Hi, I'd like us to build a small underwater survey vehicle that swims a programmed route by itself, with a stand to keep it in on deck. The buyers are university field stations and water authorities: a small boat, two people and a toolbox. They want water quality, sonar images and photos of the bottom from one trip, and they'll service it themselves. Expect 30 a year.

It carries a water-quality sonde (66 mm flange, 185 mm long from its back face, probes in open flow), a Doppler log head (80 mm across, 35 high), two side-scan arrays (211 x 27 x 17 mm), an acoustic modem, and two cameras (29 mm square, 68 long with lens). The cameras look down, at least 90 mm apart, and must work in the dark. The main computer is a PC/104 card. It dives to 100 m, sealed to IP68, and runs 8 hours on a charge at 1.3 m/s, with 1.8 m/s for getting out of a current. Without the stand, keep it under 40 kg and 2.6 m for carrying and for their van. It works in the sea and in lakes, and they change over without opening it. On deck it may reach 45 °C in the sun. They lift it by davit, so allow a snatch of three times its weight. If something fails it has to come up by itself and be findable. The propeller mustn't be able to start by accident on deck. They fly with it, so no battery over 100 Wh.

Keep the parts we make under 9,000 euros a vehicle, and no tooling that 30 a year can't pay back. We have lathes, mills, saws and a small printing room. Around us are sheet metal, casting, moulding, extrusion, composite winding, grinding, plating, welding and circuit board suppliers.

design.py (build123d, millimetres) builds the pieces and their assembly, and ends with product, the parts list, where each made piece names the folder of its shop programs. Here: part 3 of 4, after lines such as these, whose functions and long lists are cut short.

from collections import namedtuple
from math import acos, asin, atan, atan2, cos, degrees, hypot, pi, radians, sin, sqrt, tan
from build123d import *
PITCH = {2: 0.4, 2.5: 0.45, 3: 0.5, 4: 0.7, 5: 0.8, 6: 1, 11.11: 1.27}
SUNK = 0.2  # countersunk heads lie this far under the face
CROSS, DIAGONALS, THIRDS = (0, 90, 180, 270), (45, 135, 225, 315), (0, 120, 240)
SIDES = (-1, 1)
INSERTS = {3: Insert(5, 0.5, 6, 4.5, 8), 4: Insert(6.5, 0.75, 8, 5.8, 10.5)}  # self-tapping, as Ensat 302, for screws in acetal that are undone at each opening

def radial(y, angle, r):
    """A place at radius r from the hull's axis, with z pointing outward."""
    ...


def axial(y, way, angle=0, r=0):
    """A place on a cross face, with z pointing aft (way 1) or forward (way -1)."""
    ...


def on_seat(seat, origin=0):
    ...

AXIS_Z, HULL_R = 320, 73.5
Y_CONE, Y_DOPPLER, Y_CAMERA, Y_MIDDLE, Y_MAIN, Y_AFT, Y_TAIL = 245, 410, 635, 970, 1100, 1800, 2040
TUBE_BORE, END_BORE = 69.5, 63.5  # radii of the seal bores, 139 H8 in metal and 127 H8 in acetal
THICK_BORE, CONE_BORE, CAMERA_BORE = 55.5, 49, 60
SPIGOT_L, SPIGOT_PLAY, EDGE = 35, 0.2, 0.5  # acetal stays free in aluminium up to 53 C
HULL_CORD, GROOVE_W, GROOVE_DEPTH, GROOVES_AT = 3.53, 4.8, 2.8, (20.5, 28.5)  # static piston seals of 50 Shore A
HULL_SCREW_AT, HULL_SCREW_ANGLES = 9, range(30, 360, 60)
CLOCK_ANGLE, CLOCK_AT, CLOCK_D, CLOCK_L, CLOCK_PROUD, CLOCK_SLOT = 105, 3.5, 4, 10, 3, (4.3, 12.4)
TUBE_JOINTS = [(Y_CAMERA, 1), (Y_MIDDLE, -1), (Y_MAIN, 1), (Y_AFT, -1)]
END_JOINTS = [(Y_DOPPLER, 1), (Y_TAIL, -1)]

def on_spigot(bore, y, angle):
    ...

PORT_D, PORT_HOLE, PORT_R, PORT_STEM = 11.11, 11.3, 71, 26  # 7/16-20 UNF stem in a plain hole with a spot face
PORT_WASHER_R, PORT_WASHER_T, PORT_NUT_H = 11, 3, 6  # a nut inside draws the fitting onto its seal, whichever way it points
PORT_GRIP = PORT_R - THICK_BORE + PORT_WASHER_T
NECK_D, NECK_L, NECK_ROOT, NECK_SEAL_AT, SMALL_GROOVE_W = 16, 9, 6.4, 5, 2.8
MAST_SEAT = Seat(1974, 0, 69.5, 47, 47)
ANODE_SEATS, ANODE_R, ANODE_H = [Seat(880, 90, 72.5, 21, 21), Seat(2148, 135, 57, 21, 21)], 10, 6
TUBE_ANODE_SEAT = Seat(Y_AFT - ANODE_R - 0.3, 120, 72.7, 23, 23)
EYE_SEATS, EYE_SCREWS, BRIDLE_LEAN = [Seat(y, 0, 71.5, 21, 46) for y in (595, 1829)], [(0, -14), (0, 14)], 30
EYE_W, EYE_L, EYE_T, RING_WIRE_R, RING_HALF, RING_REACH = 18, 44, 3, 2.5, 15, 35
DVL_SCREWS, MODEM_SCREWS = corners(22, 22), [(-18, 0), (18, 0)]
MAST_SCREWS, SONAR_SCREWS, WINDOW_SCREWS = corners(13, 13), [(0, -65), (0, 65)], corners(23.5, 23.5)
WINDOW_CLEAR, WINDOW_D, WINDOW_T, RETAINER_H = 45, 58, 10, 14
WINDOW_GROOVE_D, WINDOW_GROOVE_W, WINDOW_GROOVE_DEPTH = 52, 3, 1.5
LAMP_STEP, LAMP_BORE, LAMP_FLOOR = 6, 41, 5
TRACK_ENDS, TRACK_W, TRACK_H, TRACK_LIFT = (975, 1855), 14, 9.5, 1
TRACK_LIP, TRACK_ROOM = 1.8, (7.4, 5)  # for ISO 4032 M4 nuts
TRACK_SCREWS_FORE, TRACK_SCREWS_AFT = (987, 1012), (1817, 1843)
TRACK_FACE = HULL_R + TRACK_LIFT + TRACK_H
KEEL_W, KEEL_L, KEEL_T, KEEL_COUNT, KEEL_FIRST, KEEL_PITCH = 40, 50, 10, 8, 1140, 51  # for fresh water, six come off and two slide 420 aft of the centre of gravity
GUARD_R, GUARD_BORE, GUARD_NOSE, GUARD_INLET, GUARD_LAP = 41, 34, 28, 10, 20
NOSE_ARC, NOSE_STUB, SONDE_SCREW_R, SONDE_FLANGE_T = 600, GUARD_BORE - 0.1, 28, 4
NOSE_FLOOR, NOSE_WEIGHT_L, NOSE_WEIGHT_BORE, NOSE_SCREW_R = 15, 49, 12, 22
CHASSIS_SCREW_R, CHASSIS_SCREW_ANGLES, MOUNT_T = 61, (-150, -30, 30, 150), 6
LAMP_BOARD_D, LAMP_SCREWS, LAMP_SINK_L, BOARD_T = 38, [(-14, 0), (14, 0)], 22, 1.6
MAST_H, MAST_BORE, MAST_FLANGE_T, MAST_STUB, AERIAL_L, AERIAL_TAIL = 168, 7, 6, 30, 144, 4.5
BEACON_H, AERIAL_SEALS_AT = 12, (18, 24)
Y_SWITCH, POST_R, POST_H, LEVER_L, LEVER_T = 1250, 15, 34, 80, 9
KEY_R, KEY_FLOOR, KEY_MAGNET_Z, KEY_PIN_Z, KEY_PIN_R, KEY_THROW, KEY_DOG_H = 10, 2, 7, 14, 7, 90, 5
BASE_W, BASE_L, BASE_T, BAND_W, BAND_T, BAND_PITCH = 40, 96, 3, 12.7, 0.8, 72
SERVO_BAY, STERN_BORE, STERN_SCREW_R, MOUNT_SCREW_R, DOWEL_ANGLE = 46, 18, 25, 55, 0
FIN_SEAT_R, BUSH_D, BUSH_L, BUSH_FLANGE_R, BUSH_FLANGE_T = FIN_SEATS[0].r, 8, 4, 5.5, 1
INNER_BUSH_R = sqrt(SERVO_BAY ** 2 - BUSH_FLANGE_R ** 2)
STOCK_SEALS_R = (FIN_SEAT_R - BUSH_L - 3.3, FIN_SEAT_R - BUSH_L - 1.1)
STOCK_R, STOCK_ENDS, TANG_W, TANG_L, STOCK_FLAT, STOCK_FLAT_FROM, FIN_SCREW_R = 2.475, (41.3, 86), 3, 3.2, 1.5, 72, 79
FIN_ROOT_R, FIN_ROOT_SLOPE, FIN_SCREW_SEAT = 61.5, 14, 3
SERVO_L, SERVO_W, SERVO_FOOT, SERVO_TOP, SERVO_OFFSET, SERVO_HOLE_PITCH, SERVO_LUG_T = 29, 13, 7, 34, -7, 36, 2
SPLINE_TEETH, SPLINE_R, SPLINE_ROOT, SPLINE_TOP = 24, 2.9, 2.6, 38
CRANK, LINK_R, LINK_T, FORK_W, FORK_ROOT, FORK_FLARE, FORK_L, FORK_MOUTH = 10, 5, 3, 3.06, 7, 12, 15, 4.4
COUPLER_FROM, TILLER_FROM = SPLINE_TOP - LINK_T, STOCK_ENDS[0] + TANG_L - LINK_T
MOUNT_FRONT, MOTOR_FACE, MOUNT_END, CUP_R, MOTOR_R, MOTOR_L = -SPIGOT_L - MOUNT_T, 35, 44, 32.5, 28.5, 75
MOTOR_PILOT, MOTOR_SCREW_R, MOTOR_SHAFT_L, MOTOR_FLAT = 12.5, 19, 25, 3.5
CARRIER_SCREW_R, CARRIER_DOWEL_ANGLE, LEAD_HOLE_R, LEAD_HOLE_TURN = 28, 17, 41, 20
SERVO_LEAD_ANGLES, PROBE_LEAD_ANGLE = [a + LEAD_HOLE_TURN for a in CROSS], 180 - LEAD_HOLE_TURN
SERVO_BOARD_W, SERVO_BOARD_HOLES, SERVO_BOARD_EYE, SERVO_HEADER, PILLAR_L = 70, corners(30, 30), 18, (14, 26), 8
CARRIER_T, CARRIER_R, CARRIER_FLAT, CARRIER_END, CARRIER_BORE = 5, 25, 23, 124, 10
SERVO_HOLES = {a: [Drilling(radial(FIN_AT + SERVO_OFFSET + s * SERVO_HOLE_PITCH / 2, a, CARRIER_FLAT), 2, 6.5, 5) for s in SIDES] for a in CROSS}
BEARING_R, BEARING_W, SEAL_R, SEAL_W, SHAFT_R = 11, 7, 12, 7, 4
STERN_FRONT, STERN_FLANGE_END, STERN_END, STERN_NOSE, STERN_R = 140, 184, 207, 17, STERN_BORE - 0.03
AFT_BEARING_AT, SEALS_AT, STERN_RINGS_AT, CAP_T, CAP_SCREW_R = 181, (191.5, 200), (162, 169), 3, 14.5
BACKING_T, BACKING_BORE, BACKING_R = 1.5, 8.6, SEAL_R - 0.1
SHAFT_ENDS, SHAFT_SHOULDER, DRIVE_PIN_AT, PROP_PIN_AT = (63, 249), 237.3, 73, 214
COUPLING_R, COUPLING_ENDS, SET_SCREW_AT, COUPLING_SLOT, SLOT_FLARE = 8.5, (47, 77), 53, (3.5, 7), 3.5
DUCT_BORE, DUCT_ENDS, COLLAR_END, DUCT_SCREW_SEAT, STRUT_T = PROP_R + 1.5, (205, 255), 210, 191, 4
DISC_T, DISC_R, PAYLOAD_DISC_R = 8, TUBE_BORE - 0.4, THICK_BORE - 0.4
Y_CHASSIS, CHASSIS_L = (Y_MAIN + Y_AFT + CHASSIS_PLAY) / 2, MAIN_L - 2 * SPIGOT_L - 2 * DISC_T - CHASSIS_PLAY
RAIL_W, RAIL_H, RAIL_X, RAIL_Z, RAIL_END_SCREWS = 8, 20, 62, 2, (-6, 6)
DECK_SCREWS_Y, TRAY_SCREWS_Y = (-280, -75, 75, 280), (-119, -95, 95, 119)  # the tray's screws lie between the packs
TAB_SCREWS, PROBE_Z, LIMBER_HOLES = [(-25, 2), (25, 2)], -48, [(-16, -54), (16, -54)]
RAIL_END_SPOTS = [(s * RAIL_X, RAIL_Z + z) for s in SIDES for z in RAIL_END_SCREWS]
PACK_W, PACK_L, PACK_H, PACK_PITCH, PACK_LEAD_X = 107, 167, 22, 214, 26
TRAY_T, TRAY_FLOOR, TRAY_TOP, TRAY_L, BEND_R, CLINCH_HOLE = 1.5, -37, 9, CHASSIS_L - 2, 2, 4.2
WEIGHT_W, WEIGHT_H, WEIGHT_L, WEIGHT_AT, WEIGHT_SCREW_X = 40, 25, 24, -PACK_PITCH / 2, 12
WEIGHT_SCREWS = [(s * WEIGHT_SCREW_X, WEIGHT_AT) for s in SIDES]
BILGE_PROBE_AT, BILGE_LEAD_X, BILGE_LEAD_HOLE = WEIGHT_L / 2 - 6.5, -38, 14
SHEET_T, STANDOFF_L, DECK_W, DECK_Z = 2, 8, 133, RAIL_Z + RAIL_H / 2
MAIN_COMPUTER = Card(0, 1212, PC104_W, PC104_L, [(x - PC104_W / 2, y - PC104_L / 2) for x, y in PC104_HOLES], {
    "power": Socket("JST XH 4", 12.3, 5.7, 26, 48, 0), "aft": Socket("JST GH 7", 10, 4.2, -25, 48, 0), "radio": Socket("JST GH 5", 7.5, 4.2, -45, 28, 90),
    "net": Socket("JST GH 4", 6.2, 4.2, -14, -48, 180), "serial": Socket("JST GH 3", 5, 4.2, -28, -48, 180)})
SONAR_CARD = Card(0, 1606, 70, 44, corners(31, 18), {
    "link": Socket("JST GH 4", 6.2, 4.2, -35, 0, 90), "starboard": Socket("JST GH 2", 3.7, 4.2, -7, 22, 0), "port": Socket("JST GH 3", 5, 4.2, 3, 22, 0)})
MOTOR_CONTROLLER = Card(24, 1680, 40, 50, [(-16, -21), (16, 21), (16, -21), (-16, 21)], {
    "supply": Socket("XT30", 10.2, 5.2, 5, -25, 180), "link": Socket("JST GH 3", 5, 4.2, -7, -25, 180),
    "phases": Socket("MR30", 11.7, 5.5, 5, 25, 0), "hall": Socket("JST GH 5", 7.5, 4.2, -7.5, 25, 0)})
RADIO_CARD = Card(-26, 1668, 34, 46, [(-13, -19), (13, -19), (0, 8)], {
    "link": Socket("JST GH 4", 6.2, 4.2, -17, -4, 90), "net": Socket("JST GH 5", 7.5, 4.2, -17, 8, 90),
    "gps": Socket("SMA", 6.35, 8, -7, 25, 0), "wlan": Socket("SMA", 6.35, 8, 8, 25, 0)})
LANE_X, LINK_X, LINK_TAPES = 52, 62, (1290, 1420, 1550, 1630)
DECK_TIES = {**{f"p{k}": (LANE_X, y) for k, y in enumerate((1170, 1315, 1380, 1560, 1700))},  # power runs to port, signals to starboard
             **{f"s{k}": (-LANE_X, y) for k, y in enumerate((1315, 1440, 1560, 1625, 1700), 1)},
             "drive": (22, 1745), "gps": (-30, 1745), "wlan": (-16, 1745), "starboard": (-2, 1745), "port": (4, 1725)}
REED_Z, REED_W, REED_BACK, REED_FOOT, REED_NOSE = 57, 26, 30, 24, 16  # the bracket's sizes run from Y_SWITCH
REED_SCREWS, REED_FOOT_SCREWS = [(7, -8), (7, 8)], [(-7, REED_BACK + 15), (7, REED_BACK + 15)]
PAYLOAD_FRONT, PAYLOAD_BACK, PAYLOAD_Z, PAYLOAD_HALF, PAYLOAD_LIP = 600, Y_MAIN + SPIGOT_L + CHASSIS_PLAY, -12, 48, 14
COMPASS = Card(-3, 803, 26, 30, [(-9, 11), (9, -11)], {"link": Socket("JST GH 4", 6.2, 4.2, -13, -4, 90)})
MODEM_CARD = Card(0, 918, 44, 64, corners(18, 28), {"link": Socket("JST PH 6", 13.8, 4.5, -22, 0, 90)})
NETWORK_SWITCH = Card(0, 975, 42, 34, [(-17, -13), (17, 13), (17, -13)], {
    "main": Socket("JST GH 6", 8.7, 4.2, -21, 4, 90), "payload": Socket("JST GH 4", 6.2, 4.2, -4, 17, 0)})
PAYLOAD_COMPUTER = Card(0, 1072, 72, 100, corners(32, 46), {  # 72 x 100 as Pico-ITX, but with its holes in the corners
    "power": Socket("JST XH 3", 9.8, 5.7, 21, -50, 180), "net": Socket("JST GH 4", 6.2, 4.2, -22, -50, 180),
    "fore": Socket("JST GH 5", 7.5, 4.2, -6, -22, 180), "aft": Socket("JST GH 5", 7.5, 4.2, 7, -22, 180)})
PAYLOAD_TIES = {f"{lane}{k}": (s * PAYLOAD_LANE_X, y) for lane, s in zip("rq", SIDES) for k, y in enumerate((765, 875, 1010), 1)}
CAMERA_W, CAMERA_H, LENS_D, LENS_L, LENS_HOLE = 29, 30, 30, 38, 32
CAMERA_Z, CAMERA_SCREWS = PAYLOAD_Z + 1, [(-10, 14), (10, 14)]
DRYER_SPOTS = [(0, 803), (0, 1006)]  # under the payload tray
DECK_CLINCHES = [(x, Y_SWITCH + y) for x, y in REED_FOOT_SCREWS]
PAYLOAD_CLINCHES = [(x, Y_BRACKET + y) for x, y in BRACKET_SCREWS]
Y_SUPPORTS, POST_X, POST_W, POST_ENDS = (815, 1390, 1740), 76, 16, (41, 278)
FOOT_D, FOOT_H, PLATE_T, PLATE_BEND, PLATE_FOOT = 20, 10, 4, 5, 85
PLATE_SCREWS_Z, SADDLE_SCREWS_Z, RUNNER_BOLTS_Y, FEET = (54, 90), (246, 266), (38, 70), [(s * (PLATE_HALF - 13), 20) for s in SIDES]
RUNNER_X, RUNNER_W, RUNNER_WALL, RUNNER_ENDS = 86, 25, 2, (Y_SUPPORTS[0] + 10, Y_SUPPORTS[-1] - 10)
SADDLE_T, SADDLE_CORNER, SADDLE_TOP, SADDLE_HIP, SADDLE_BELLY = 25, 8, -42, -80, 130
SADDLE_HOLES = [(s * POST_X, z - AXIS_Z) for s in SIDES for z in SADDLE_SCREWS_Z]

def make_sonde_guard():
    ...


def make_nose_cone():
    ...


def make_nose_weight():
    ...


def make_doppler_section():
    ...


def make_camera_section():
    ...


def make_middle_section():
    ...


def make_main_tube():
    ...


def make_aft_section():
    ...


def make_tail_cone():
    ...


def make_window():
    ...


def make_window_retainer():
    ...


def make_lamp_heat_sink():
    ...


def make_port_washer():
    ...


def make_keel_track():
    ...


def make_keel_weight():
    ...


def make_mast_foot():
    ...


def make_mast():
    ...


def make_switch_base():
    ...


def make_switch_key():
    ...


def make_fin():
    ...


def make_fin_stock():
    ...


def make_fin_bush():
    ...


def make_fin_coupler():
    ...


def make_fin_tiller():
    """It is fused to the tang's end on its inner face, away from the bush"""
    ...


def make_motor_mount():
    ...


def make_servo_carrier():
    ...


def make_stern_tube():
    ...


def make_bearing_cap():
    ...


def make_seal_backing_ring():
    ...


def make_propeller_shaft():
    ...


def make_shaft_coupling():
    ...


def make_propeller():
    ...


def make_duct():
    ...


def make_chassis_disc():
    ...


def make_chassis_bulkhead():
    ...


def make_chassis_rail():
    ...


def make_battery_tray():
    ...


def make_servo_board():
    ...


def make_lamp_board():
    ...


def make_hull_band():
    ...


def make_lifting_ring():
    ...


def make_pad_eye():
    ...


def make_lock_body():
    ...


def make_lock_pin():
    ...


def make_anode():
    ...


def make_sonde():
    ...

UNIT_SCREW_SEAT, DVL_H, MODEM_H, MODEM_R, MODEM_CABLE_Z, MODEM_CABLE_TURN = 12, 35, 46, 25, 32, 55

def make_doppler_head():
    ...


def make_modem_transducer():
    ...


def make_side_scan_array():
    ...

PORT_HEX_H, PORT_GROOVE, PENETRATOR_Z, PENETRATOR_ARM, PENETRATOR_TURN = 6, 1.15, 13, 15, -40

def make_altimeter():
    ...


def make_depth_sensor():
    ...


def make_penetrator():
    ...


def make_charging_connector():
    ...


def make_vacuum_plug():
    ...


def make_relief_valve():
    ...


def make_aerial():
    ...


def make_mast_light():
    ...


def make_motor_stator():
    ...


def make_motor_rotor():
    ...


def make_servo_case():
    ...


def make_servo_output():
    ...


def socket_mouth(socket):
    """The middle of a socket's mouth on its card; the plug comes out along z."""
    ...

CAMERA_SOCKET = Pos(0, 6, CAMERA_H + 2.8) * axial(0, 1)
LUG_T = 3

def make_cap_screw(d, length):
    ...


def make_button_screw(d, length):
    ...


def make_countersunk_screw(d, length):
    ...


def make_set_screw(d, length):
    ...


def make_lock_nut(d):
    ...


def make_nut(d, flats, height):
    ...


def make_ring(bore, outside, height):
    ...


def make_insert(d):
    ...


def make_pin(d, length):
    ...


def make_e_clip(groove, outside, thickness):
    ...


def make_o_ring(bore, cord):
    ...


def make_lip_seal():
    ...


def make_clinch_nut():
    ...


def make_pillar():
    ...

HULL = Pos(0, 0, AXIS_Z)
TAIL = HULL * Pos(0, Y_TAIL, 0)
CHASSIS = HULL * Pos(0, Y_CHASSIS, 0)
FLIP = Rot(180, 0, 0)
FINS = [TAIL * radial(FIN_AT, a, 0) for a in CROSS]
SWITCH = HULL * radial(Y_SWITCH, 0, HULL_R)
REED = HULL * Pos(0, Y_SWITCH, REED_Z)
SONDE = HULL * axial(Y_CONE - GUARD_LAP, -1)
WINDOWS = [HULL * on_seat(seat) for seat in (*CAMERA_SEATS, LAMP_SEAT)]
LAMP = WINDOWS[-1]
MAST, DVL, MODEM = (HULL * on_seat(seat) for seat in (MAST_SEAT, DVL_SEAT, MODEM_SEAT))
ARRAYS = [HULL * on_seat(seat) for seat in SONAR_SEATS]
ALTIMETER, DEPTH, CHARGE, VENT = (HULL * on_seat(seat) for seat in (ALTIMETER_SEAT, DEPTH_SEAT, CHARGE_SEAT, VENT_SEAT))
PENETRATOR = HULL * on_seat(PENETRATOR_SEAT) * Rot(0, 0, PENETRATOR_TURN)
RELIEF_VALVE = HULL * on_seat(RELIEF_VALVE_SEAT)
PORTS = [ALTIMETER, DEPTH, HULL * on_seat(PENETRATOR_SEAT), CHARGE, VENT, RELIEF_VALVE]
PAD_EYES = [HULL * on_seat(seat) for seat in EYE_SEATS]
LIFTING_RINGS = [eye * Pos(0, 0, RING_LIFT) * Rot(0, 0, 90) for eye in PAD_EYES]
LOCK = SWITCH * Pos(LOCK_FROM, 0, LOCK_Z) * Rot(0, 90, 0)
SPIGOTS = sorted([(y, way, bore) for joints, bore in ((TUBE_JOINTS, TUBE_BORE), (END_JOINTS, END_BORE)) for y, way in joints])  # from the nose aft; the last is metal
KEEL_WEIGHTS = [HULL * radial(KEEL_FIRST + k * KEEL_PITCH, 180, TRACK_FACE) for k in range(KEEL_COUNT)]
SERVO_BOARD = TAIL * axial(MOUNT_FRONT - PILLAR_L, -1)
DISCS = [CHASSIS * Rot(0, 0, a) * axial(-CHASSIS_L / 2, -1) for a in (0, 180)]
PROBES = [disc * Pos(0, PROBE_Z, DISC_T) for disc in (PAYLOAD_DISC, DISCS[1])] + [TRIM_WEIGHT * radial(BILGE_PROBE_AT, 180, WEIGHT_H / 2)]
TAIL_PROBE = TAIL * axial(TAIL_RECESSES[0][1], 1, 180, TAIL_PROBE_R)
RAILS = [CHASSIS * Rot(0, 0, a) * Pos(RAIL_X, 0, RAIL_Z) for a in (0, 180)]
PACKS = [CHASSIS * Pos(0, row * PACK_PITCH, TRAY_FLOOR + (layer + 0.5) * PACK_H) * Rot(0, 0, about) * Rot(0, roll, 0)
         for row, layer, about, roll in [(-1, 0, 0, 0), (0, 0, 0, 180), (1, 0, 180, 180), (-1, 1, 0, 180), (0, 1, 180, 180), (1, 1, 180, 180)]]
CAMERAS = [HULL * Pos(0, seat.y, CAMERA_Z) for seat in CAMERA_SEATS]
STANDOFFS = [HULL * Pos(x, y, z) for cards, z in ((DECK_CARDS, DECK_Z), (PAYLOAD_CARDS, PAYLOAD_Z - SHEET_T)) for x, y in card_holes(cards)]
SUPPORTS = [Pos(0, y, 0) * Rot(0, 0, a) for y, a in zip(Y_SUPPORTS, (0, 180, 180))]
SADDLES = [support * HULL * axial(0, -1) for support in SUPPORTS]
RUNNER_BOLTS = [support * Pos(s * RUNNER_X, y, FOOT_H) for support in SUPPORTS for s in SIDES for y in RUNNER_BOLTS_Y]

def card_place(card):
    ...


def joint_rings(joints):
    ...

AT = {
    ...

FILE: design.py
    "Joint dowel": [HULL * on_spigot(bore + CLOCK_PROUD - CLOCK_L, y + way * CLOCK_AT, CLOCK_ANGLE) for y, way, bore in SPIGOTS],
    "Pad eye insert": [eye * Pos(x, y, -SUNK) for eye in PAD_EYES for x, y in EYE_SCREWS],
    "Pad eye screw": [eye * Pos(x, y, EYE_T - SUNK) for eye in PAD_EYES for x, y in EYE_SCREWS],
    "Tube O-ring": joint_rings(TUBE_JOINTS),
    "End O-ring": joint_rings(END_JOINTS),
    "Guard screw": [HULL * radial(Y_CONE - GUARD_LAP / 2, a, GUARD_R - SUNK) for a in CROSS],
    "Sonde screw": [HULL * axial(Y_CONE - GUARD_LAP - SONDE_FLANGE_T, -1, a, SONDE_SCREW_R) for a in DIAGONALS],
    "Nose screw": [HULL * axial(Y_CONE + NOSE_FLOOR + NOSE_WEIGHT_L, 1, a, NOSE_SCREW_R) for a in THIRDS],
    "Neck O-ring": [place * Pos(0, 0, -NECK_SEAL_AT) * FLIP for place in (SONDE, DVL, MAST, *ARRAYS)],
    "Port O-ring": [place * Pos(0, 0, PORT_GROOVE / 2) for place in PORTS],
    "Port washer": [place * Pos(0, 0, -PORT_GRIP) for place in PORTS],
    "Port nut": [place * Pos(0, 0, -PORT_GRIP - PORT_NUT_H) for place in PORTS],
    "Aerial O-ring": [MAST * Pos(0, 0, z) * FLIP for z in AERIAL_SEALS_AT[::-1]],
    "Anode": [HULL * on_seat(seat) for seat in (*ANODE_SEATS, TUBE_ANODE_SEAT)],
    "Anode screw": [HULL * on_seat(seat) * Pos(0, 0, LUG_T) for seat in ANODE_SEATS],
    "Tube anode screw": [HULL * on_seat(TUBE_ANODE_SEAT) * Pos(0, 0, LUG_T)],
    "Tube anode insert": [HULL * on_spigot(TUBE_BORE - SUNK, TUBE_ANODE_SEAT.y, TUBE_ANODE_SEAT.angle)],
    "Track insert": [HULL * radial(y, 180, HULL_R - SUNK) for y in TRACK_SCREWS_FORE + TRACK_SCREWS_AFT],
    "Track washer": [HULL * radial(y, 180, HULL_R) for y in TRACK_SCREWS_FORE + TRACK_SCREWS_AFT],
    "Track screw": [HULL * radial(y, 180, TRACK_FACE) for y in TRACK_SCREWS_FORE + TRACK_SCREWS_AFT],
    "Keel weight": KEEL_WEIGHTS,
    "Keel screw": [place * Pos(0, 0, KEEL_T - SUNK) for place in KEEL_WEIGHTS],
    "Keel nut": [place * Pos(0, 0, -TRACK_LIP) * FLIP * Rot(0, 0, 90) for place in KEEL_WEIGHTS],
    "Transducer screw": [place * Pos(x, y, UNIT_SCREW_SEAT) for place, spots in zip((DVL, MODEM, *ARRAYS), (DVL_SCREWS, MODEM_SCREWS, SONAR_SCREWS, SONAR_SCREWS)) for x, y in spots],
    "Window": WINDOWS,
    "Window retainer": WINDOWS,
    "Window O-ring": [place * Pos(0, 0, -WINDOW_GROOVE_DEPTH / 2) for place in WINDOWS],
    "Window screw": [place * Pos(x, y, RETAINER_H) for place in WINDOWS for x, y in WINDOW_SCREWS],
    "Lamp screw": [LAMP * Pos(x, y, BOARD_T - LAMP_FLOOR) for x, y in LAMP_SCREWS],
    "Mast screw": [MAST * Pos(x, y, MAST_FLANGE_T) for x, y in MAST_SCREWS],
    "Key pin": [SWITCH * Pos(0, 0, KEY_PIN_Z) * axial(s * KEY_PIN_R, s) for s in SIDES],
    "Fin": FINS,
    "Fin stock": FINS,
    "Fin tiller": [fin * Pos(0, 0, TILLER_FROM) for fin in FINS],
    "Fin coupler": [fin * Pos(0, 0, COUPLER_FROM) for fin in FINS],
    "Crank pin": [fin * Pos(0, -CRANK, COUPLER_FROM - EDGE) for fin in FINS],
    "Coupler washer": [fin * Pos(0, 0, SPLINE_TOP) for fin in FINS],
    "Coupler screw": [fin * Pos(0, 0, SPLINE_TOP + 0.5) for fin in FINS],
    "Fin bush": [*[fin * Pos(0, 0, INNER_BUSH_R) * FLIP for fin in FINS], *[fin * Pos(0, 0, FIN_SEAT_R) for fin in FINS]],
    "Stock O-ring": [fin * Pos(0, 0, r) for r in STOCK_SEALS_R for fin in FINS],
    "Fin screw": [fin * Pos(FIN_SCREW_SEAT, 0, FIN_SCREW_R) * Rot(0, 90, 0) for fin in FINS],
    "Servo screw": [TAIL * hole.place * Pos(0, 0, SERVO_LUG_T) for holes in SERVO_HOLES.values() for hole in holes],
    "Mount screw": [TAIL * axial(MOUNT_FRONT + SUNK, -1, a, MOUNT_SCREW_R) for a in DIAGONALS],
    "Motor screw": [TAIL * axial(MOUNT_END - SUNK, 1, a, MOTOR_SCREW_R) for a in DIAGONALS],
    "Carrier screw": [TAIL * axial(MOUNT_END + CARRIER_T, 1, a, CARRIER_SCREW_R) for a in CROSS],
    "Dowel": [TAIL * axial(MOUNT_FRONT, 1, DOWEL_ANGLE, MOUNT_SCREW_R), TAIL * axial(MOUNT_END - 5, 1, CARRIER_DOWEL_ANGLE, CARRIER_SCREW_R)],
    "Set screw": [TAIL * radial(SET_SCREW_AT, 0, MOTOR_FLAT + 5)],
    "Cap screw": [TAIL * axial(STERN_FRONT - CAP_T, -1, a, CAP_SCREW_R) for a in THIRDS],
    "Lip seal": [TAIL * axial(y, 1) for y in SEALS_AT],
    "Seal backing ring": [TAIL * axial(y - BACKING_T, 1) for y in SEALS_AT],
    "Stern O-ring": [TAIL * axial(y, -1) for y in STERN_RINGS_AT[::-1]],
    "Duct screw": [TAIL * axial(DUCT_SCREW_SEAT, 1, a, STERN_SCREW_R) for a in CROSS],
    "Pillar": [SERVO_BOARD * Pos(x, y, -PILLAR_L) for x, y in SERVO_BOARD_HOLES],
    "Pillar screw": [SERVO_BOARD * Pos(x, y, BOARD_T) for x, y in SERVO_BOARD_HOLES],
    "Chassis screw": [CHASSIS * axial(CHASSIS_L / 2, -1, a, CHASSIS_SCREW_R) for a in CHASSIS_SCREW_ANGLES],
    "Disc screw": [disc * Pos(x, z, DISC_T - SUNK) for disc in DISCS for x, z in RAIL_END_SPOTS],
    "Tray screw": [rail * radial(y, 90, RAIL_W / 2 - SUNK) for rail in RAILS for y in TRAY_SCREWS_Y],
    "Tray nut": [rail * radial(y, -90, RAIL_W / 2 + TRAY_T) for rail in RAILS for y in TRAY_SCREWS_Y],
    "Weight screw": [CHASSIS * Pos(x, y, TRAY_FLOOR) for x, y in WEIGHT_SCREWS],
    "Deck screw": [rail * radial(y, 0, RAIL_H / 2 + SHEET_T) for rail in RAILS for y in DECK_SCREWS_Y],
    "Standoff": STANDOFFS,
    "Board screw": [place * Pos(0, 0, STANDOFF_L + BOARD_T) for place in STANDOFFS],
    "Tab screw": [HULL * Pos(x, 0, z) * axial(y + way * SHEET_T, way) for y, way in ((PAYLOAD_FRONT, 1), (PAYLOAD_BACK, -1)) for x, z in TAB_SCREWS],
    "Bracket nut": [HULL * Pos(x, y, z) * FLIP for spots, z in ((DECK_CLINCHES, DECK_Z), (PAYLOAD_CLINCHES, PAYLOAD_Z - SHEET_T)) for x, y in spots],
    "Bracket screw": [HULL * Pos(x, y, z + SHEET_T) for spots, z in ((DECK_CLINCHES, DECK_Z + SHEET_T), (PAYLOAD_CLINCHES, PAYLOAD_Z)) for x, y in spots],
    "Camera screw": [camera * Pos(CAMERA_W / 2 + SHEET_T, y, z) * Rot(0, 90, 0) for camera in CAMERAS for y, z in CAMERA_SCREWS],
    "Lug nut": [*[REED * Pos(x, y, -SHEET_T) * FLIP for x, y in REED_SCREWS], *[HULL * Pos(x, y, PAYLOAD_Z) for x, y in DRYER_SPOTS]],
    "Lug screw": [*[REED * Pos(x, y, LUG_T) for x, y in REED_SCREWS], *[HULL * Pos(x, y, PAYLOAD_Z - SHEET_T - LUG_T) * FLIP for x, y in DRYER_SPOTS]],
    "Probe screw": [probe * Pos(0, 0, LUG_T) for probe in PROBES],
    "Plate screw": [support * Pos(s * POST_X, 0, z) * axial(-PLATE_T, -1) for support in SUPPORTS for s in SIDES for z in PLATE_SCREWS_Z],
    "Saddle screw": [saddle * Pos(x, y, SADDLE_T) for saddle in SADDLES for x, y in SADDLE_HOLES],
    "Runner bolt": [place * Pos(0, 0, PLATE_T + RUNNER_WALL) for place in RUNNER_BOLTS],
    "Runner nut": [place * FLIP for place in RUNNER_BOLTS],
}


def each(places, piece):
    return [place * piece for place in places]


def point(place, *offset):
    return [round(v, 2) for v in (place * Pos(*offset or (0, 0, 0))).position]


def way(place, *direction):
    return [round(v, 4) + 0.0 for v in (place * Pos(*direction or (0, 0, 1))).position - place.position]


def copies(name, first=1, last=None):
    return [f"{name}-{k}" for k in range(first, (last or len(AT[name])) + 1)]


def put(names, source, travel):
    return {"put": [names] if isinstance(names, str) else names, "from": source, "travel": travel}


def fit(name, first=1, last=None, travel=45):
    """The steps that put small parts in along their own axes."""
    batches = {}
    for copy, place in zip(copies(name, first, last), AT[name][first - 1:]):
        batches.setdefault(tuple(way(place)), []).append(copy)
    return [put(names, list(source), travel) for source, names in batches.items()]


def port_nuts(first, last, source):
    """The steps that bring washers and nuts in along the hull's bore, and outward onto their stems."""
    return [{"put": [f"{name}-{k}"], "path": [[-16 * v for v in way(PORTS[k - 1])], [200 * v for v in source]]}
            for k in range(first, last + 1) for name in ("Port washer", "Port nut")]


def spigot_fittings(k):
    """The steps that drive the inserts and press the dowel of an acetal spigot."""
    count = len(HULL_SCREW_ANGLES)
    return [*fit("Joint insert", count * (k - 1) + 1, count * k), *fit("Joint dowel", k, k)]


def pad_eye(k):
    return [*fit("Pad eye insert", 2 * k - 1, 2 * k), put([f"Pad eye-{k}", f"Lifting ring-{k}"], ABOVE, 20), *fit("Pad eye screw", 2 * k - 1, 2 * k)]


def made(name, material, finish):
    return {name: {"folder": name.lower().replace(" ", "_"), "material": material, "finish": finish}}


def unit(name, finish, material, grams, threads=()):
    return {"bought": name, "finish": finish, "material": material, "grams": grams, **({"threads": list(threads)} if threads else {})}


def thread(male, d, place, length):
    return {"male": male, "d": d, "pitch": PITCH[d], "from": point(place), "to": point(place, 0, 0, -length)}


def insert_unit(d, grams):
    outside, pitch, length, *_ = INSERTS[d]
    inside = thread(False, d, Pos(), length)
    return unit(f"self-tapping threaded insert M{d}, {outside} x {length}", "stainless steel", STAINLESS, grams, [inside, {**inside, "male": True, "d": outside, "pitch": -pitch}])


ACETAL, ALLOY, SHEET, STAINLESS, BRASS = "acetal (POM)", "aluminium 6061-T6", "aluminium 5052-H32", "stainless steel 316", "brass C360"
FORE, AFT, ABOVE, BELOW, PORT, STARBOARD = [0, -1, 0], [0, 1, 0], [0, 0, 1], [0, 0, -1], [1, 0, 0], [-1, 0, 0]


# ================================================================ wiring
SUPPLIES = ("PACK", "MOTOR", "CHARGE", "LAMP", "TAIL", "PAYLOAD", "BEACON", "+", "GND", "PHASE")


def spot(x, y, z):
    return point(HULL, x, y, z)


def header(board, ref, **words):
    return {"board": f"{board} board-1", "ref": ref, **words}


def plug(copy, place, by, **words):
    return {"on": copy, "by": by, "at": point(place), "out": way(place), "row": way(place, 1, 0, 0), **words}


def card_plug(name, card, socket, **words):
    return plug(f"{name}-1", card_place(card) * socket_mouth(card.sockets[socket]), card.sockets[socket].plug, **words)


def ties(*names, lift=3):
    """Cable ties on the bridges of deck and payload tray."""
    sheets = (("Deck-1", DECK_TIES, DECK_Z + SHEET_T), ("Payload tray-1", PAYLOAD_TIES, PAYLOAD_Z))
    return {name: {"tie": sheet, "at": spot(*bridges[name], z + lift), "along": AFT} for name in names for sheet, bridges, z in sheets if name in bridges}


def wires(a, b, nets, size, amps=0.01, skip=0, skip_far=0):
    """Pin to pin, supplies red and returns black, in the order of the nets; skip, skip_far: the pins of the first and the second plug that other wires take."""
    colours = iter(("white", "green", "blue", "yellow"))
    rows = []
    for pin, net in enumerate(nets.split(), 1):
        colour = "black" if net in ("GND", "LAMP_LOW") else "red" if net.startswith(SUPPLIES[:-1]) else next(colours)
        rows.append([net, f"{a}.{skip + pin}", f"{b}.{skip_far + pin}", f"{size} {colour}", amps if net.startswith(SUPPLIES) else 0.01])
    return rows


def tape(copy, at, along, **words):
    return {"tape": {"by": "tape", "on": copy, "at": at, "along": along, **words}}


def deck_tape(x, y):
    return tape("Deck-1", spot(x, y, DECK_Z + SHEET_T + 1.3), AFT)["tape"]


def unit_lead(copy, place, socket, route, nets, size, amps, after, pitch=1.2, cover="twisted", holds=()):
    """The lead that a unit comes with, and its plug."""
    return {"name": f"{copy} lead", "after": after, "ends": {"unit": plug(copy, place, "lead", pitch=pitch), "plug": socket}, "holds": dict(holds),
            "runs": [{"via": ["unit", *route, "plug"], "cover": cover}], "wires": wires("unit", "plug", nets, size, amps)}


def pack_lead(socket, pack, length):
    x, end = PACK_LEAD_X * ((socket - 1) % 3 - 1), 1 if socket > 3 else -1
    route = [length, *[spot(x, Y_CHASSIS + end * y, z) for y, z in ((PACK_PITCH / 2, DECK_Z), (105, 42), (92, 56))]]
    return unit_lead(f"Battery pack-{pack}", PACKS[pack - 1] * Pos(PACK_LEAD_X, 0) * axial(PACK_L / 2, 1), header("Power", f"J{socket}", keyed="numbered sleeves"),
                     route, f"PACK{socket} GND NTC{socket}", "AWG20 silicone", 2.1, "@deck", 2.2, "sleeve")


def through_mount(angle):
    """The way through a lead hole of the motor mount, and round the servo board's edge."""
    return [point(TAIL * radial(y, angle, r)) for y, r in ((-25, LEAD_HOLE_R), (MOUNT_FRONT, LEAD_HOLE_R), (-70, 46), (-84, 38))]


def servo_lead(k, angle):
    return unit_lead(f"Servo case-{k}", FINS[k - 1] * axial(SERVO_OFFSET - SERVO_L / 2, -1, 0, SERVO_TOP - 4), header("Servo", f"J{k + 1}", keyed="numbered sleeves"),
                     [85, point(TAIL * radial(MOUNT_END + CARRIER_T, angle, CUP_R + 3)), "tape", 125, *through_mount(angle)], f"GND +5V_SERVO{k} PULSE{k}", "AWG26", 0.6, "Servo board-1", 1,
                     holds=tape("Motor mount-1", point(TAIL * radial(10, angle, CUP_R + 1.2)), AFT))


def nose_route(x, z):
    return [spot(x, PAYLOAD_FRONT - DISC_T, z), spot(x, PAYLOAD_FRONT + 8, z)]


def nose_lead(copy, place, ref, route, nets, size, amps):
    """These have the slack to be plugged in before the Doppler section is pushed home."""
    return unit_lead(copy, place, header("Payload", ref, fitted_in_place=True), route, nets, size, amps, "Camera section-1")


def coax(copy, place, name, card, socket, route, holds=(), **words):
    return {"name": f"{name} {socket} lead", "after": "@chassis", "ends": {"unit": plug(copy, place, "lead"), "card": card_plug(name, card, socket, **words)},
            "holds": {**ties(socket, lift=1.5), **dict(holds)}, "runs": [["card", *route, "unit"]], "cables": [{"kind": "coax RG178", "d": 1.8, "from": "unit", "to": "card"}]}

def make_harnesses():
    # Rails, all from six 14.4 V 95 Wh packs that the power board joins through 5 A fuses, gauges and ideal diodes.
    # The shorting plug in the charging connector is the main switch; the key cuts the propeller's supply alone.
    #   MOTOR    14.4 V, 12 A fuse, relay armed by the key's reed switch, braking clamp -> aft power loom -> motor controller (draws 10 A at most) -> motor extension and lead (phases, Hall sensors)
    #   TAIL     14.4 V, 3 A fuse -> aft signal loom -> servo board (5 V 3 A, four pulse outputs) -> 1.5 A fuses -> four servo leads
    #   BEACON   12 V, 0.5 A fuse, on with the main switch whatever the computers do -> the aerial's own lead -> mast light
    #   LAMP     14.4 V, 4 A fuse, switched and regulated on the power board -> aft power loom -> lamp board: 9 A for 3 ms twice a second at most (0.7 A rms)
    #   +5V      2 A fuse, 3 A converter on the power board -> 2 A fuse, forward power loom -> main computer; 0.5 A fuses, aft signal loom -> sonar card (arrays), radio card (aerial)
    #   PAYLOAD  14.4 V, 2 A fuse -> forward power loom -> payload board: 14.4 V for Doppler log and modem, 9 V for the sonde,
    #            5 V 3 A for payload computer (cameras; 2.5 A fuse), network switch, compass, altimeter and depth sensor (0.5 A fuses, as the sonde)
    #   CHARGE   24 V 4.7 A, 6.3 A fuse, from the charging connector -> aft power loom -> a 16.8 V 1 A charger for each pack, which that pack's thermistor stops
    # At a tenth of the charge MOTOR, TAIL and PAYLOAD are shed, which leaves 4 h of GPS and radio; at 3% the computer goes too, and the mast light has a day left.
    # The leak probes are read by the payload board (forward) and the power board (bilge, aft and tail cone).
    # Survey data leave by Ethernet: payload computer -> network switch -> main computer -> radio link -> wireless LAN. The radio card's serial line is the GPS receiver's.
    inward, stem, probe = Pos(0, 0, -NECK_L) * FLIP, Pos(0, 0, -PORT_STEM) * FLIP, axial(6.5, 1, 0, LUG_T / 2)
    window, motor = Y_AFT - SPIGOT_L, TAIL * axial(MOTOR_FACE - MOTOR_L, -1)
    motor_pins = [(3 * k, -1) for k in range(-1, 2)] + [(k, 1.5) for k in range(-2, 3)]
    phase_wires, hall_wires = ("PHASE_U PHASE_V PHASE_W", "AWG16 silicone", 10), ("+5V GND HALL_U HALL_V HALL_W", "AWG28", 0.02)
    tail_pairs = {name: {"by": by, "at": spot(4, 1925, z), "row": PORT} for name, by, z in (("windings", "MR30", -6), ("sensors", "PicoBlade 5", 4))}
    sonde_nets, inline = "+9V_SONDE GND SONDE_TX SONDE_RX", {"by": "JST SM 4", "at": spot(-10, Y_DOPPLER + 10, -30), "row": PORT, "after": "@Doppler section"}
    return [
        *[pack_lead(socket, pack, 131 if pack < 4 else 106) for socket, pack in enumerate((4, 1, 5, 2, 3, 6), 1)],
        *[servo_lead(k, angle) for k, angle in enumerate(SERVO_LEAD_ANGLES, 1)],
        unit_lead("Leak probe-4", TAIL_PROBE * probe, header("Servo", "J6"), [35, "tape", 110, *through_mount(PROBE_LEAD_ANGLE)[1:]], "LEAK GND", "AWG28", 0.01, "@drive unit",
                  holds=tape("Tail cone-1", point(TAIL * radial(-12, PROBE_LEAD_ANGLE + 5, CONE_BORE - 1.1)), FORE, after="Leak probe-4")),
        unit_lead("Reed switch-1", REED * axial(14, 1, 0, 3.5), header("Power", "J14"), [39, point(REED, 0, REED_BACK + 4, 0), "tape", 140, spot(-22, 1310, 28), spot(-41, 1378, 44)],
                  "ARM ARMED", "AWG26", 0.04, "@reed", holds=tape("Reed bracket-1", point(REED, 0, REED_BACK + SHEET_T + 1.2, -16), BELOW)),
        {"name": "Motor lead", "after": "Servo board-1",
         "ends": {"motor": plug("Motor stator-1", motor, "lead", pins={str(k): point(motor, x, y, 0) for k, (x, y) in enumerate(motor_pins, 1)}),
                  **{name: {**pair, "out": AFT, "mates": f"Motor extension.{name}"} for name, pair in tail_pairs.items()}},
         "holds": {"fork": {"at": spot(0, 1975, 0), "along": AFT}}, "runs": [["motor", 26, "fork", 43, "windings"], ["fork", 50, "sensors"]],
         "wires": wires("motor", "windings", *phase_wires) + wires("motor", "sensors", *hall_wires, skip=3)},
        {"name": "Motor extension", "after": "@chassis",  # its fold, and that of the servo link, let the tail come out 140 mm to be unplugged
         "ends": {"phases": card_plug("Motor controller", MOTOR_CONTROLLER, "phases"), "hall": card_plug("Motor controller", MOTOR_CONTROLLER, "hall"),
                  **{name: {**pair, "out": FORE, "mates": f"Motor lead.{name}"} for name, pair in tail_pairs.items()}},
         "holds": {**ties("drive", lift=4), "fork": {"at": spot(8, 1880, -14), "along": AFT}},
         "runs": [["windings", 38, "fork"], ["sensors", 50, "fork"], ["drive", 34, "phases"], ["drive", 40, "hall"],
                  {"via": ["fork", 310, spot(12, 1820, -32), spot(16, 1798, -18), spot(24, 1820, -4), spot(28, 1848, -2), spot(27, 1864, 12), spot(24, 1845, 26),
                           spot(22, window, 19), "drive"], "cover": "braid"}],
         "wires": wires("windings", "phases", *phase_wires) + wires("sensors", "hall", *hall_wires)},
        {"name": "Aft power loom", "after": "@chassis",
         "ends": {"relay": header("Power", "J7"), "inlet": header("Power", "J8", fitted_in_place=True), "strobe": header("Power", "J9", fitted_in_place=True),
                  "lamp": header("Lamp", "J1", out=ABOVE, after="Lamp board-1"), "controller": card_plug("Motor controller", MOTOR_CONTROLLER, "supply"),
                  "charger": plug("Charging connector-1", CHARGE * stem, "lead", pitch=2.2)},
         "holds": ties("p3", "p4", lift=3.5),
         "runs": [["relay", 120, spot(44, 1474, 46), spot(55, 1500, 24), "p3"], ["strobe", 95, spot(43, 1490, 40), spot(49, 1515, 30), "p3"],
                  ["inlet", 80, spot(40, 1520, 48), "p3", 145, "p4"], {"via": ["p3", 100, spot(42, 1610, 32), "controller"], "cover": "twisted"},
                  {"via": ["p4", 215, spot(36, window, 32), spot(8, 1850, 28), "charger"], "cover": "twisted"},
                  {"via": ["p4", 270, spot(40, window, 22), spot(44, 1840, -18), spot(14, 1892, -28), spot(0, 1900, -45), "lamp"], "cover": "twisted"}],
         "wires": [*wires("relay", "controller", "GND MOTOR", "AWG16 silicone", 12), *wires("inlet", "charger", "CHARGE GND", "AWG20 silicone", 4.7),
                   ["WAKE", "inlet.3", "charger.3", "AWG22 silicone white", 0.01], ["GND", "inlet.4", "charger.4", "AWG22 silicone green", 0.01],
                   *wires("strobe", "lamp", "LAMP LAMP_LOW", "AWG22", 0.7)]},
        {"name": "Aft signal loom", "after": "@chassis",
         "ends": {"computer": card_plug("Main computer", MAIN_COMPUTER, "aft"), "sonar": card_plug("Sonar card", SONAR_CARD, "link", keyed="branch length"),
                  "radio": card_plug("Radio card", RADIO_CARD, "link", keyed="branch length"), "controller": card_plug("Motor controller", MOTOR_CONTROLLER, "link"),
                  "tail": header("Power", "J12"), "leak": header("Power", "J13"), "cards": header("Power", "J17"), "servos": header("Servo", "J1"),
                  "probe": plug("Leak probe-2", PROBES[1] * probe, "lead", pitch=1.2)},
         "holds": ties("s1", "s2", "s3", "s4", "s5"),
         "runs": [["computer", 65, "s1"], {"via": ["s1", 130, "s2", 125, "s3"], "cover": "braid"}, ["s3", 70, "s4", 80, "s5"],
                  ["tail", 90, spot(-42, 1500, 42), "s3"], ["leak", 106, spot(-45, 1484, 40), spot(-52, 1508, 26), "s3"],
                  ["cards", 122, spot(-46, 1468, 42), spot(-55, 1498, 24), "s3"],
                  ["s3", 60, spot(-52, 1595, 26), "sonar"], ["s4", 50, spot(-56, 1655, 26), "radio"], ["s4", 95, spot(-40, 1638, 26), spot(0, 1637, 34), "controller"],
                  {"via": ["s5", 475, spot(-40, window, 28), spot(-38, 1878, 16), spot(-38, 1895, 4), spot(-38, 1878, -8), spot(-36, 1835, -10), spot(-32, 1820, -20),
                           spot(-26, 1838, -30), spot(-20, 1950, 2), "servos"], "cover": "sleeve"},
                  {"via": ["s5", 160, spot(-40, window, 21), spot(-30, window + 14, 5), spot(-5, window + 6, -15), "probe"], "cover": "twisted"}],
         "wires": [*wires("cards", "sonar", "+5V_SONAR GND", "AWG28", 0.3), *wires("computer", "sonar", "SONAR_TX SONAR_RX", "AWG28", skip_far=2),
                   *wires("cards", "radio", "+5V_RADIO GND", "AWG28", 0.3, 2), *wires("computer", "radio", "GPS_TX GPS_RX", "AWG28", skip=2, skip_far=2),
                   *wires("computer", "controller", "GND DRIVE_TX DRIVE_RX", "AWG28", skip=4), *wires("tail", "servos", "TAIL GND SDA SCL LEAK", "AWG24", 1),
                   *wires("leak", "probe", "LEAK GND", "AWG28")]},
        *[coax("Aerial-1", MAST * Pos(x, 0) * inward, "Radio card", RADIO_CARD, socket, [42, socket, 120, "tape", 150, spot(x, MAST_SEAT.y - 18, 36)],
               tape("Aft section-1", point(HULL * radial(1850, angle, THICK_BORE - 1.1)), AFT, after="@mast"), keyed="standard and reverse polarity", fitted_in_place=True)
          for socket, x, angle in (("gps", -2, -35), ("wlan", 2, -20))],
        unit_lead("Aerial-1", MAST * Pos(0, -2.9) * inward, header("Power", "J16", fitted_in_place=True),
                  [150, spot(-8, MAST_SEAT.y - 22, 42), "tape", 148, spot(-36, window, 36), "deck", 76, "slot", 150, spot(-42, 1590, 18), spot(-38, 1535, 44)], "BEACON GND", "AWG28", 0.04, "@chassis", 1,
                  holds={**tape("Aft section-1", point(HULL * radial(1850, -48, THICK_BORE - 1.1)), AFT, after="@mast"), "deck": deck_tape(-42, 1712), "slot": deck_tape(-44, 1638)}),
        unit_lead("Leak probe-3", PROBES[2] * probe, header("Power", "J15"),
                  [55, "tape", 160, *[spot(x, Y_CHASSIS + WEIGHT_AT + y, z) for x, y, z in ((BILGE_LEAD_X, 0, TRAY_FLOOR), (BILGE_LEAD_X, 0, DECK_Z), (-45, 35, 50))]],
                  "LEAK GND", "AWG28", 0.01, "@deck", holds=tape("Battery tray-1", spot(-30, Y_CHASSIS + WEIGHT_AT + 20, TRAY_FLOOR - TRAY_T - 1.1), FORE)),
        {"name": "Radio link", "after": "@deck",
         "ends": {"computer": card_plug("Main computer", MAIN_COMPUTER, "radio"), "radio": card_plug("Radio card", RADIO_CARD, "net")},
         "holds": {f"t{k}": deck_tape(-LINK_X, y) for k, y in enumerate(LINK_TAPES, 1)},
         "runs": [{"via": ["computer", 65, "t1", 137, "t2", 137, "t3", 84, "t4", 60, "radio"], "cover": "twisted"}], "wires": wires("computer", "radio", "TX_P TX_N RX_P RX_N", "AWG28")},
        coax("Side-scan array-1", ARRAYS[0] * inward, "Sonar card", SONAR_CARD, "starboard", [120, spot(-5, 1680, 22), "starboard", 215, spot(-14, 1870, -14)]),
        coax("Side-scan array-2", ARRAYS[1] * inward, "Sonar card", SONAR_CARD, "port", [100, spot(0, 1680, 22), "port", 245, spot(4, window, 17), spot(-4, 1870, -20), spot(20, 1908, -18)]),
        {"name": "Forward power loom", "after": "@stereo pair",
         "ends": {"logic": header("Power", "J11"), "feed": header("Power", "J10"), "inlet": header("Payload", "J1"), "outlet": header("Payload", "J2"),
                  "main": card_plug("Main computer", MAIN_COMPUTER, "power"), "payload": card_plug("Payload computer", PAYLOAD_COMPUTER, "power")},
         "holds": ties("p0", "p1", "p2", "q1", "q2", "q3"),
         "runs": [["logic", 55, spot(45, 1402, 42), "p2"], ["feed", 75, spot(46, 1424, 42), spot(54, 1405, 22), "p2", 70, "p1", 65, "main"],
                  {"via": ["p1", 150, "p0", 175, spot(42, PAYLOAD_BACK + 4, 25), spot(41, 1060, 6), "q3", 140, "q2", 115, "q1"], "cover": "braid"}, ["q2", 150, "payload"],
                  ["q1", 86, spot(26, 716, 18), "inlet"], ["q1", 100, spot(26, 734, 18), spot(14, 712, 24), "outlet"]],
         "wires": [*wires("logic", "main", "+5V_MAIN GND POWER_TX POWER_RX", "AWG22", 1), *wires("feed", "inlet", "PAYLOAD GND TRIGGER", "AWG22", 1.3),
                   *wires("outlet", "payload", "+5V_COMPUTER GND TRIGGER", "AWG22", 1.8)]},
        {"name": "Forward signal loom", "after": "@stereo pair",
         "ends": {"serial": card_plug("Main computer", MAIN_COMPUTER, "serial"), "net": card_plug("Main computer", MAIN_COMPUTER, "net"),
                  "switch": card_plug("Network switch", NETWORK_SWITCH, "main"), "modem": card_plug("Modem card", MODEM_CARD, "link"),
                  "compass": card_plug("Compass", COMPASS, "link"), "host": header("Payload", "J3"), "acoustic": header("Payload", "J4"), "heading": header("Payload", "J5")},
         "holds": {**ties("r1", "r2", "r3", lift=4), **tape("Payload tray-1", spot(-42, 1035, PAYLOAD_Z + 1.3), AFT)},
         "runs": [{"via": ["serial", 162, spot(-29, PAYLOAD_BACK, 28), spot(-32, 1070, 18), "r3"], "cover": "twisted"},
                  {"via": ["net", 143, spot(-20, PAYLOAD_BACK, 20), spot(-41, 1085, -2), "tape", 70, spot(-40, 992, 0), "switch"], "cover": "twisted"},
                  {"via": ["r2", 116, spot(-38, 962, 1), "switch"], "cover": "twisted"},
                  {"via": ["r3", 140, "r2", 115, "r1"], "cover": "sleeve"}, ["r2", 55, spot(-36, 908, 0), "modem"], ["r1", 50, spot(-32, 792, 0), "compass"],
                  ["r1", 95, spot(-24, 729, 12), spot(-13, 711, 20), "host"], ["r1", 80, spot(-23, 713, 13), "heading"], ["r1", 95, spot(-33, 700, 14), "acoustic"]],
         "wires": [*wires("serial", "host", "HOST_TX HOST_RX GND", "AWG28"), *wires("host", "switch", "+5V_SWITCH GND", "AWG28", 0.1, 3),
                   *wires("net", "switch", "TX_P TX_N RX_P RX_N", "AWG28", skip_far=2),
                   *wires("acoustic", "modem", "PAYLOAD GND MODEM_TX MODEM_RX PIEZO_A PIEZO_B", "AWG26 PTFE", 0.1), *wires("heading", "compass", "+5V_COMPASS GND SDA SCL", "AWG28", 0.04)]},
        {"name": "Network link", "after": "@stereo pair",
         "ends": {"switch": card_plug("Network switch", NETWORK_SWITCH, "payload"), "computer": card_plug("Payload computer", PAYLOAD_COMPUTER, "net")},
         "runs": [{"via": ["switch", 32, "computer"], "cover": "twisted"}], "wires": wires("switch", "computer", "TX_P TX_N RX_P RX_N", "AWG28")},
        *[{"name": f"Camera cable {k}", "after": "@stereo pair",
           "ends": {"camera": plug(f"Camera-{k}", CAMERAS[k - 1] * CAMERA_SOCKET, "JST GH 5"), "computer": card_plug("Payload computer", PAYLOAD_COMPUTER, socket, keyed="numbered sleeves")},
           "runs": [["camera", *route, "computer"]], "cables": [{"kind": "USB cable with trigger core", "d": 3, "from": "camera", "to": "computer", "amps": 0.3}]}
          for k, socket, route in ((1, "fore", [305, spot(-10, 858, 23), spot(-8, 960, 12)]), (2, "aft", [190, spot(6, 960, 12)]))],
        unit_lead("Leak probe-1", PROBES[0] * probe, header("Payload", "J10"), [135, spot(-18, 584, 0), *nose_route(-22, 28)], "LEAK GND", "AWG28", 0.01, "@stereo pair"),
        nose_lead("Doppler head-1", DVL * inward, "J7", [245, spot(10, 465, -10), spot(12, 500, 25), *nose_route(8, 20)], "PAYLOAD GND DVL_TX DVL_RX", "AWG24", 0.2),
        nose_lead("Altimeter-1", ALTIMETER * stem, "J8", [215, spot(5, 525, -15), spot(2, 545, 28), *nose_route(1, 31)], "+5V_HEIGHT GND HEIGHT", "AWG26", 0.1),
        nose_lead("Depth sensor-1", DEPTH * stem, "J9", [210, spot(32, 505, -22), spot(28, 545, -25), *nose_route(20, 20)], "+5V_DEPTH GND DEPTH", "AWG26", 0.01),
        nose_lead("Penetrator-1", PENETRATOR * stem, "J11", [190, spot(-28, 520, 0), spot(-28, 545, -22), *nose_route(-17, 18)], "PIEZO_A PIEZO_B", "AWG24", 0.1),
        unit_lead("Sonde-1", SONDE * inward, {**inline, "out": FORE, "mates": "Sonde extension.socket"}, [230, spot(0, 280, 0), spot(25, 330, 25), spot(-10, 375, -25)],
                  sonde_nets, "AWG26", 0.06, "@sonde"),
        {"name": "Sonde extension", "after": "@stereo pair", "ends": {"socket": {**inline, "out": AFT, "mates": "Sonde-1 lead.plug"}, "board": header("Payload", "J6")},
         "runs": [{"via": ["socket", 220, spot(-14, 500, 5), *nose_route(-6, 20), "board"], "cover": "twisted"}], "wires": wires("socket", "board", sonde_nets, "AWG26", 0.06)},
        {"name": "Modem transducer cable", "after": "Modem transducer-1",
         "ends": {"transducer": plug("Modem transducer-1", MODEM * Pos(0, 0, MODEM_CABLE_Z) * Rot(0, 0, MODEM_CABLE_TURN) * axial(MODEM_R + 6, 1), "mould"),
                  "hull": plug("Penetrator-1", PENETRATOR * Pos(PENETRATOR_ARM, 0, PENETRATOR_Z) * Rot(0, 90, 0), "mould")},
         "runs": [["transducer", 90, "hull"]], "cables": [{"kind": "2x0.25 neoprene cable", "d": 6, "from": "transducer", "to": "hull", "amps": 0.1}]},
    ]


if __name__ == "__main__":
    sunk_m4x16, button_m3x6, button_m3x8 = make_countersunk_screw(4, 16), make_button_screw(3, 6), make_button_screw(3, 8)
    button_m4x10, cap_m3x12, clinch_nut = make_button_screw(4, 10), make_cap_screw(3, 12), make_clinch_nut()
    sunk_m4x12, insert_m4 = make_countersunk_screw(4, 12), make_insert(4)
    bearings = [TAIL * axial(y, 1) for y in (STERN_FRONT, AFT_BEARING_AT)]  # each is one sealed ball bearing, drawn as its two rings
    assembly = Compound(children=[
        HULL * Pos(0, Y_MAIN, 0) * make_main_tube(),  # Main tube-1
        HULL * Rot(0, 45, 0) * make_sonde_guard(),  # Sonde guard-1
        HULL * Pos(0, Y_CONE, 0) * make_nose_cone(),  # Nose cone-1
        HULL * Pos(0, Y_DOPPLER, 0) * make_doppler_section(),  # Doppler section-1
        HULL * Pos(0, Y_CAMERA, 0) * make_camera_section(),  # Camera section-1
        HULL * Pos(0, Y_MIDDLE, 0) * make_middle_section(),  # Middle section-1
        HULL * Pos(0, Y_AFT, 0) * make_aft_section(),  # Aft section-1
        TAIL * make_tail_cone(),  # Tail cone-1
        *each(AT["Tube O-ring"], make_o_ring(133, HULL_CORD)),  # Tube O-ring
        *each(AT["End O-ring"], make_o_ring(121, HULL_CORD)),  # End O-ring
        *each(AT["Joint insert"], insert_m4),  # Joint insert
        *each(AT["Joint dowel"], make_pin(CLOCK_D, CLOCK_L)),  # Joint dowel
        *each(AT["Tube screw"], sunk_m4x12),  # Tube screw
        *each(AT["End screw"], make_countersunk_screw(4, 18)),  # End screw
        *each(AT["Guard screw"], sunk_m4x16),  # Guard screw
        HULL * Pos(0, Y_CONE + NOSE_FLOOR, 0) * make_nose_weight(),  # Nose weight-1
        *each(AT["Nose screw"], make_cap_screw(5, 60)),  # Nose screw

        SONDE * make_sonde(),  # Sonde-1
        *each(AT["Sonde screw"], cap_m3x12),  # Sonde screw
        DVL * make_doppler_head(),  # Doppler head-1
        MODEM * make_modem_transducer(),  # Modem transducer-1
        *each(ARRAYS, make_side_scan_array()),  # Side-scan array
        *each(AT["Transducer screw"], make_cap_screw(4, 20)),  # Transducer screw
        *each(AT["Neck O-ring"], make_o_ring(12.5, 2)),  # Neck O-ring
        ALTIMETER * make_altimeter(),  # Altimeter-1
        DEPTH * make_depth_sensor(),  # Depth sensor-1
        PENETRATOR * make_penetrator(),  # Penetrator-1
        CHARGE * make_charging_connector(),  # Charging connector-1
        VENT * make_vacuum_plug(),  # Vacuum plug-1
        *each(AT["Port O-ring"], make_o_ring(13, 1.5)),  # Port O-ring
        RELIEF_VALVE * make_relief_valve(),  # Relief valve-1
        *each(AT["Port washer"], make_port_washer()),  # Port washer
        *each(AT["Port nut"], make_nut(PORT_D, 17.5, PORT_NUT_H)),  # Port nut
        *each(AT["Anode"], make_anode()),  # Anode
        *each(AT["Anode screw"], button_m3x8),  # Anode screw
        *each(AT["Tube anode screw"], make_button_screw(3, 12)),  # Tube anode screw
        *each(AT["Tube anode insert"], make_insert(3)),  # Tube anode insert
        *each(PAD_EYES, make_pad_eye()),  # Pad eye
        *each(LIFTING_RINGS, make_lifting_ring()),  # Lifting ring
        *each(AT["Pad eye insert"], insert_m4),  # Pad eye insert
        *each(AT["Pad eye screw"], sunk_m4x12),  # Pad eye screw
        *each(AT["Track insert"], insert_m4),  # Track insert
        HULL * radial(TRACK_ENDS[0], 180, HULL_R + TRACK_LIFT) * make_keel_track(),  # Keel track-1
        *each(AT["Track washer"], make_ring(4.3, 12, TRACK_LIFT)),  # Track washer
        *each(AT["Track screw"], make_button_screw(4, 20)),  # Track screw
        *each(KEEL_WEIGHTS, make_keel_weight()),  # Keel weight
        *each(AT["Keel screw"], sunk_m4x16),  # Keel screw
        *each(AT["Keel nut"], make_nut(4, 7, 3.2)),  # Keel nut
        *each(WINDOWS, make_window()),  # Window
        *each(WINDOWS, make_window_retainer()),  # Window retainer
        *each(AT["Window O-ring"], make_o_ring(50, 2)),  # Window O-ring
        *each(AT["Window screw"], make_button_screw(3, 20)),  # Window screw
        LAMP * make_lamp_heat_sink(),  # Lamp heat sink-1
        LAMP * Pos(0, 0, -LAMP_FLOOR) * make_lamp_board(),  # Lamp board-1
        *each(AT["Lamp screw"], button_m3x6),  # Lamp screw
        MAST * make_mast_foot(),  # Mast foot-1
        MAST * make_aerial(),  # Aerial-1
        *each(AT["Aerial O-ring"], make_o_ring(6.5, 1.5)),  # Aerial O-ring
        MAST * Pos(0, 0, MAST_STUB + AERIAL_L) * make_mast_light(),  # Mast light-1
        MAST * Pos(0, 0, MAST_FLANGE_T) * make_mast(),  # Mast-1
        *each(AT["Mast screw"], cap_m3x12),  # Mast screw
        SWITCH * make_switch_base(),  # Switch base-1
        SWITCH * make_switch_key(),  # Switch key-1
        SWITCH * Pos(-6, 0, KEY_MAGNET_Z) * Rot(0, 90, 0) * make_pin(6, 12),  # Key magnet-1
        LOCK * make_lock_body(),  # Lock body-1
        LOCK * make_lock_pin(),  # Lock pin-1
        *each([HULL * Pos(0, Y_SWITCH + s * BAND_PITCH / 2, 0) for s in SIDES], make_hull_band()),  # Hull band
        *each(AT["Key pin"], make_pin(4, 8)),  # Key pin

        *each(FINS, make_fin()),  # Fin
        *each(FINS, make_fin_stock()),  # Fin stock
        *each(AT["Fin tiller"], make_fin_tiller()),  # Fin tiller
        *each(AT["Fin coupler"], make_fin_coupler()),  # Fin coupler
        *each(AT["Crank pin"], make_pin(3, 10)),  # Crank pin
        *each(AT["Coupler washer"], make_ring(3.2, 7, 0.5)),  # Coupler washer
        *each(AT["Coupler screw"], button_m3x6),  # Coupler screw
        *each(AT["Fin bush"], make_fin_bush()),  # Fin bush
        *each(AT["Stock O-ring"], make_o_ring(4.7, 1.8)),  # Stock O-ring
        *each(AT["Fin screw"], make_cap_screw(2.5, 6)),  # Fin screw
        *each(FINS, make_servo_case()),  # Servo case
        *each(FINS, make_servo_output()),  # Servo output
        *each(AT["Servo screw"], make_cap_screw(2, 6)),  # Servo screw
        TAIL * make_servo_carrier(),  # Servo carrier-1
        *each(AT["Carrier screw"], make_cap_screw(3, 10)),  # Carrier screw
        TAIL * make_motor_mount(),  # Motor mount-1
        *each(AT["Mount screw"], sunk_m4x16),  # Mount screw
        *each(AT["Dowel"], make_pin(3, 10)),  # Dowel
        TAIL * Pos(0, MOTOR_FACE, 0) * make_motor_stator(),  # Motor stator-1
        TAIL * Pos(0, MOTOR_FACE, 0) * make_motor_rotor(),  # Motor rotor-1
        *each(AT["Motor screw"], sunk_m4x16),  # Motor screw
        TAIL * make_shaft_coupling(),  # Shaft coupling-1
        *each(AT["Set screw"], make_set_screw(4, 5)),  # Set screw
        TAIL * make_propeller_shaft(),  # Propeller shaft-1
        TAIL * radial(DRIVE_PIN_AT, 0, -6) * make_pin(3, 12),  # Coupling pin-1
        TAIL * radial(PROP_PIN_AT, 0, -10) * make_pin(3, 20),  # Propeller pin-1
        TAIL * make_stern_tube(),  # Stern tube-1
        *each(bearings, make_ring(8, 12.5, BEARING_W)),  # Bearing inner ring
        *each(bearings, make_ring(12.6, 22, BEARING_W)),  # Bearing outer ring
        TAIL * axial(STERN_FRONT, -1) * make_e_clip(6, 12, 0.7),  # Shaft clip-1
        TAIL * axial(STERN_FRONT, -1) * make_bearing_cap(),  # Bearing cap-1
        *each(AT["Cap screw"], make_cap_screw(2.5, 8)),  # Cap screw
        *each(AT["Lip seal"], make_lip_seal()),  # Lip seal
        *each(AT["Seal backing ring"], make_seal_backing_ring()),  # Seal backing ring
        *each(AT["Stern O-ring"], make_o_ring(32.5, 2)),  # Stern O-ring
        TAIL * make_duct(),  # Duct-1
        *each(AT["Duct screw"], make_cap_screw(3, 20)),  # Duct screw
        TAIL * make_propeller(),  # Propeller-1
        TAIL * axial(SHAFT_SHOULDER, 1) * make_ring(6.4, 12, 1.6),  # Propeller washer-1
        TAIL * axial(SHAFT_SHOULDER + 1.6, 1) * make_lock_nut(6),  # Propeller nut-1
        *each(AT["Pillar"], make_pillar()),  # Pillar
        SERVO_BOARD * make_servo_board(),  # Servo board-1
        *each(AT["Pillar screw"], button_m3x6),  # Pillar screw

        DISCS[0] * make_chassis_disc(),  # Chassis disc-1
        DISCS[1] * make_chassis_bulkhead(),  # Chassis bulkhead-1
        *each(RAILS, make_chassis_rail()),  # Chassis rail
        *each(AT["Disc screw"], make_countersunk_screw(4, 20)),  # Disc screw
        *each(AT["Chassis screw"], make_cap_screw(4, 20)),  # Chassis screw
        CHASSIS * make_battery_tray(),  # Battery tray-1
        *each(AT["Tray nut"], clinch_nut),  # Tray nut
        *each(AT["Tray screw"], make_countersunk_screw(3, 12)),  # Tray screw
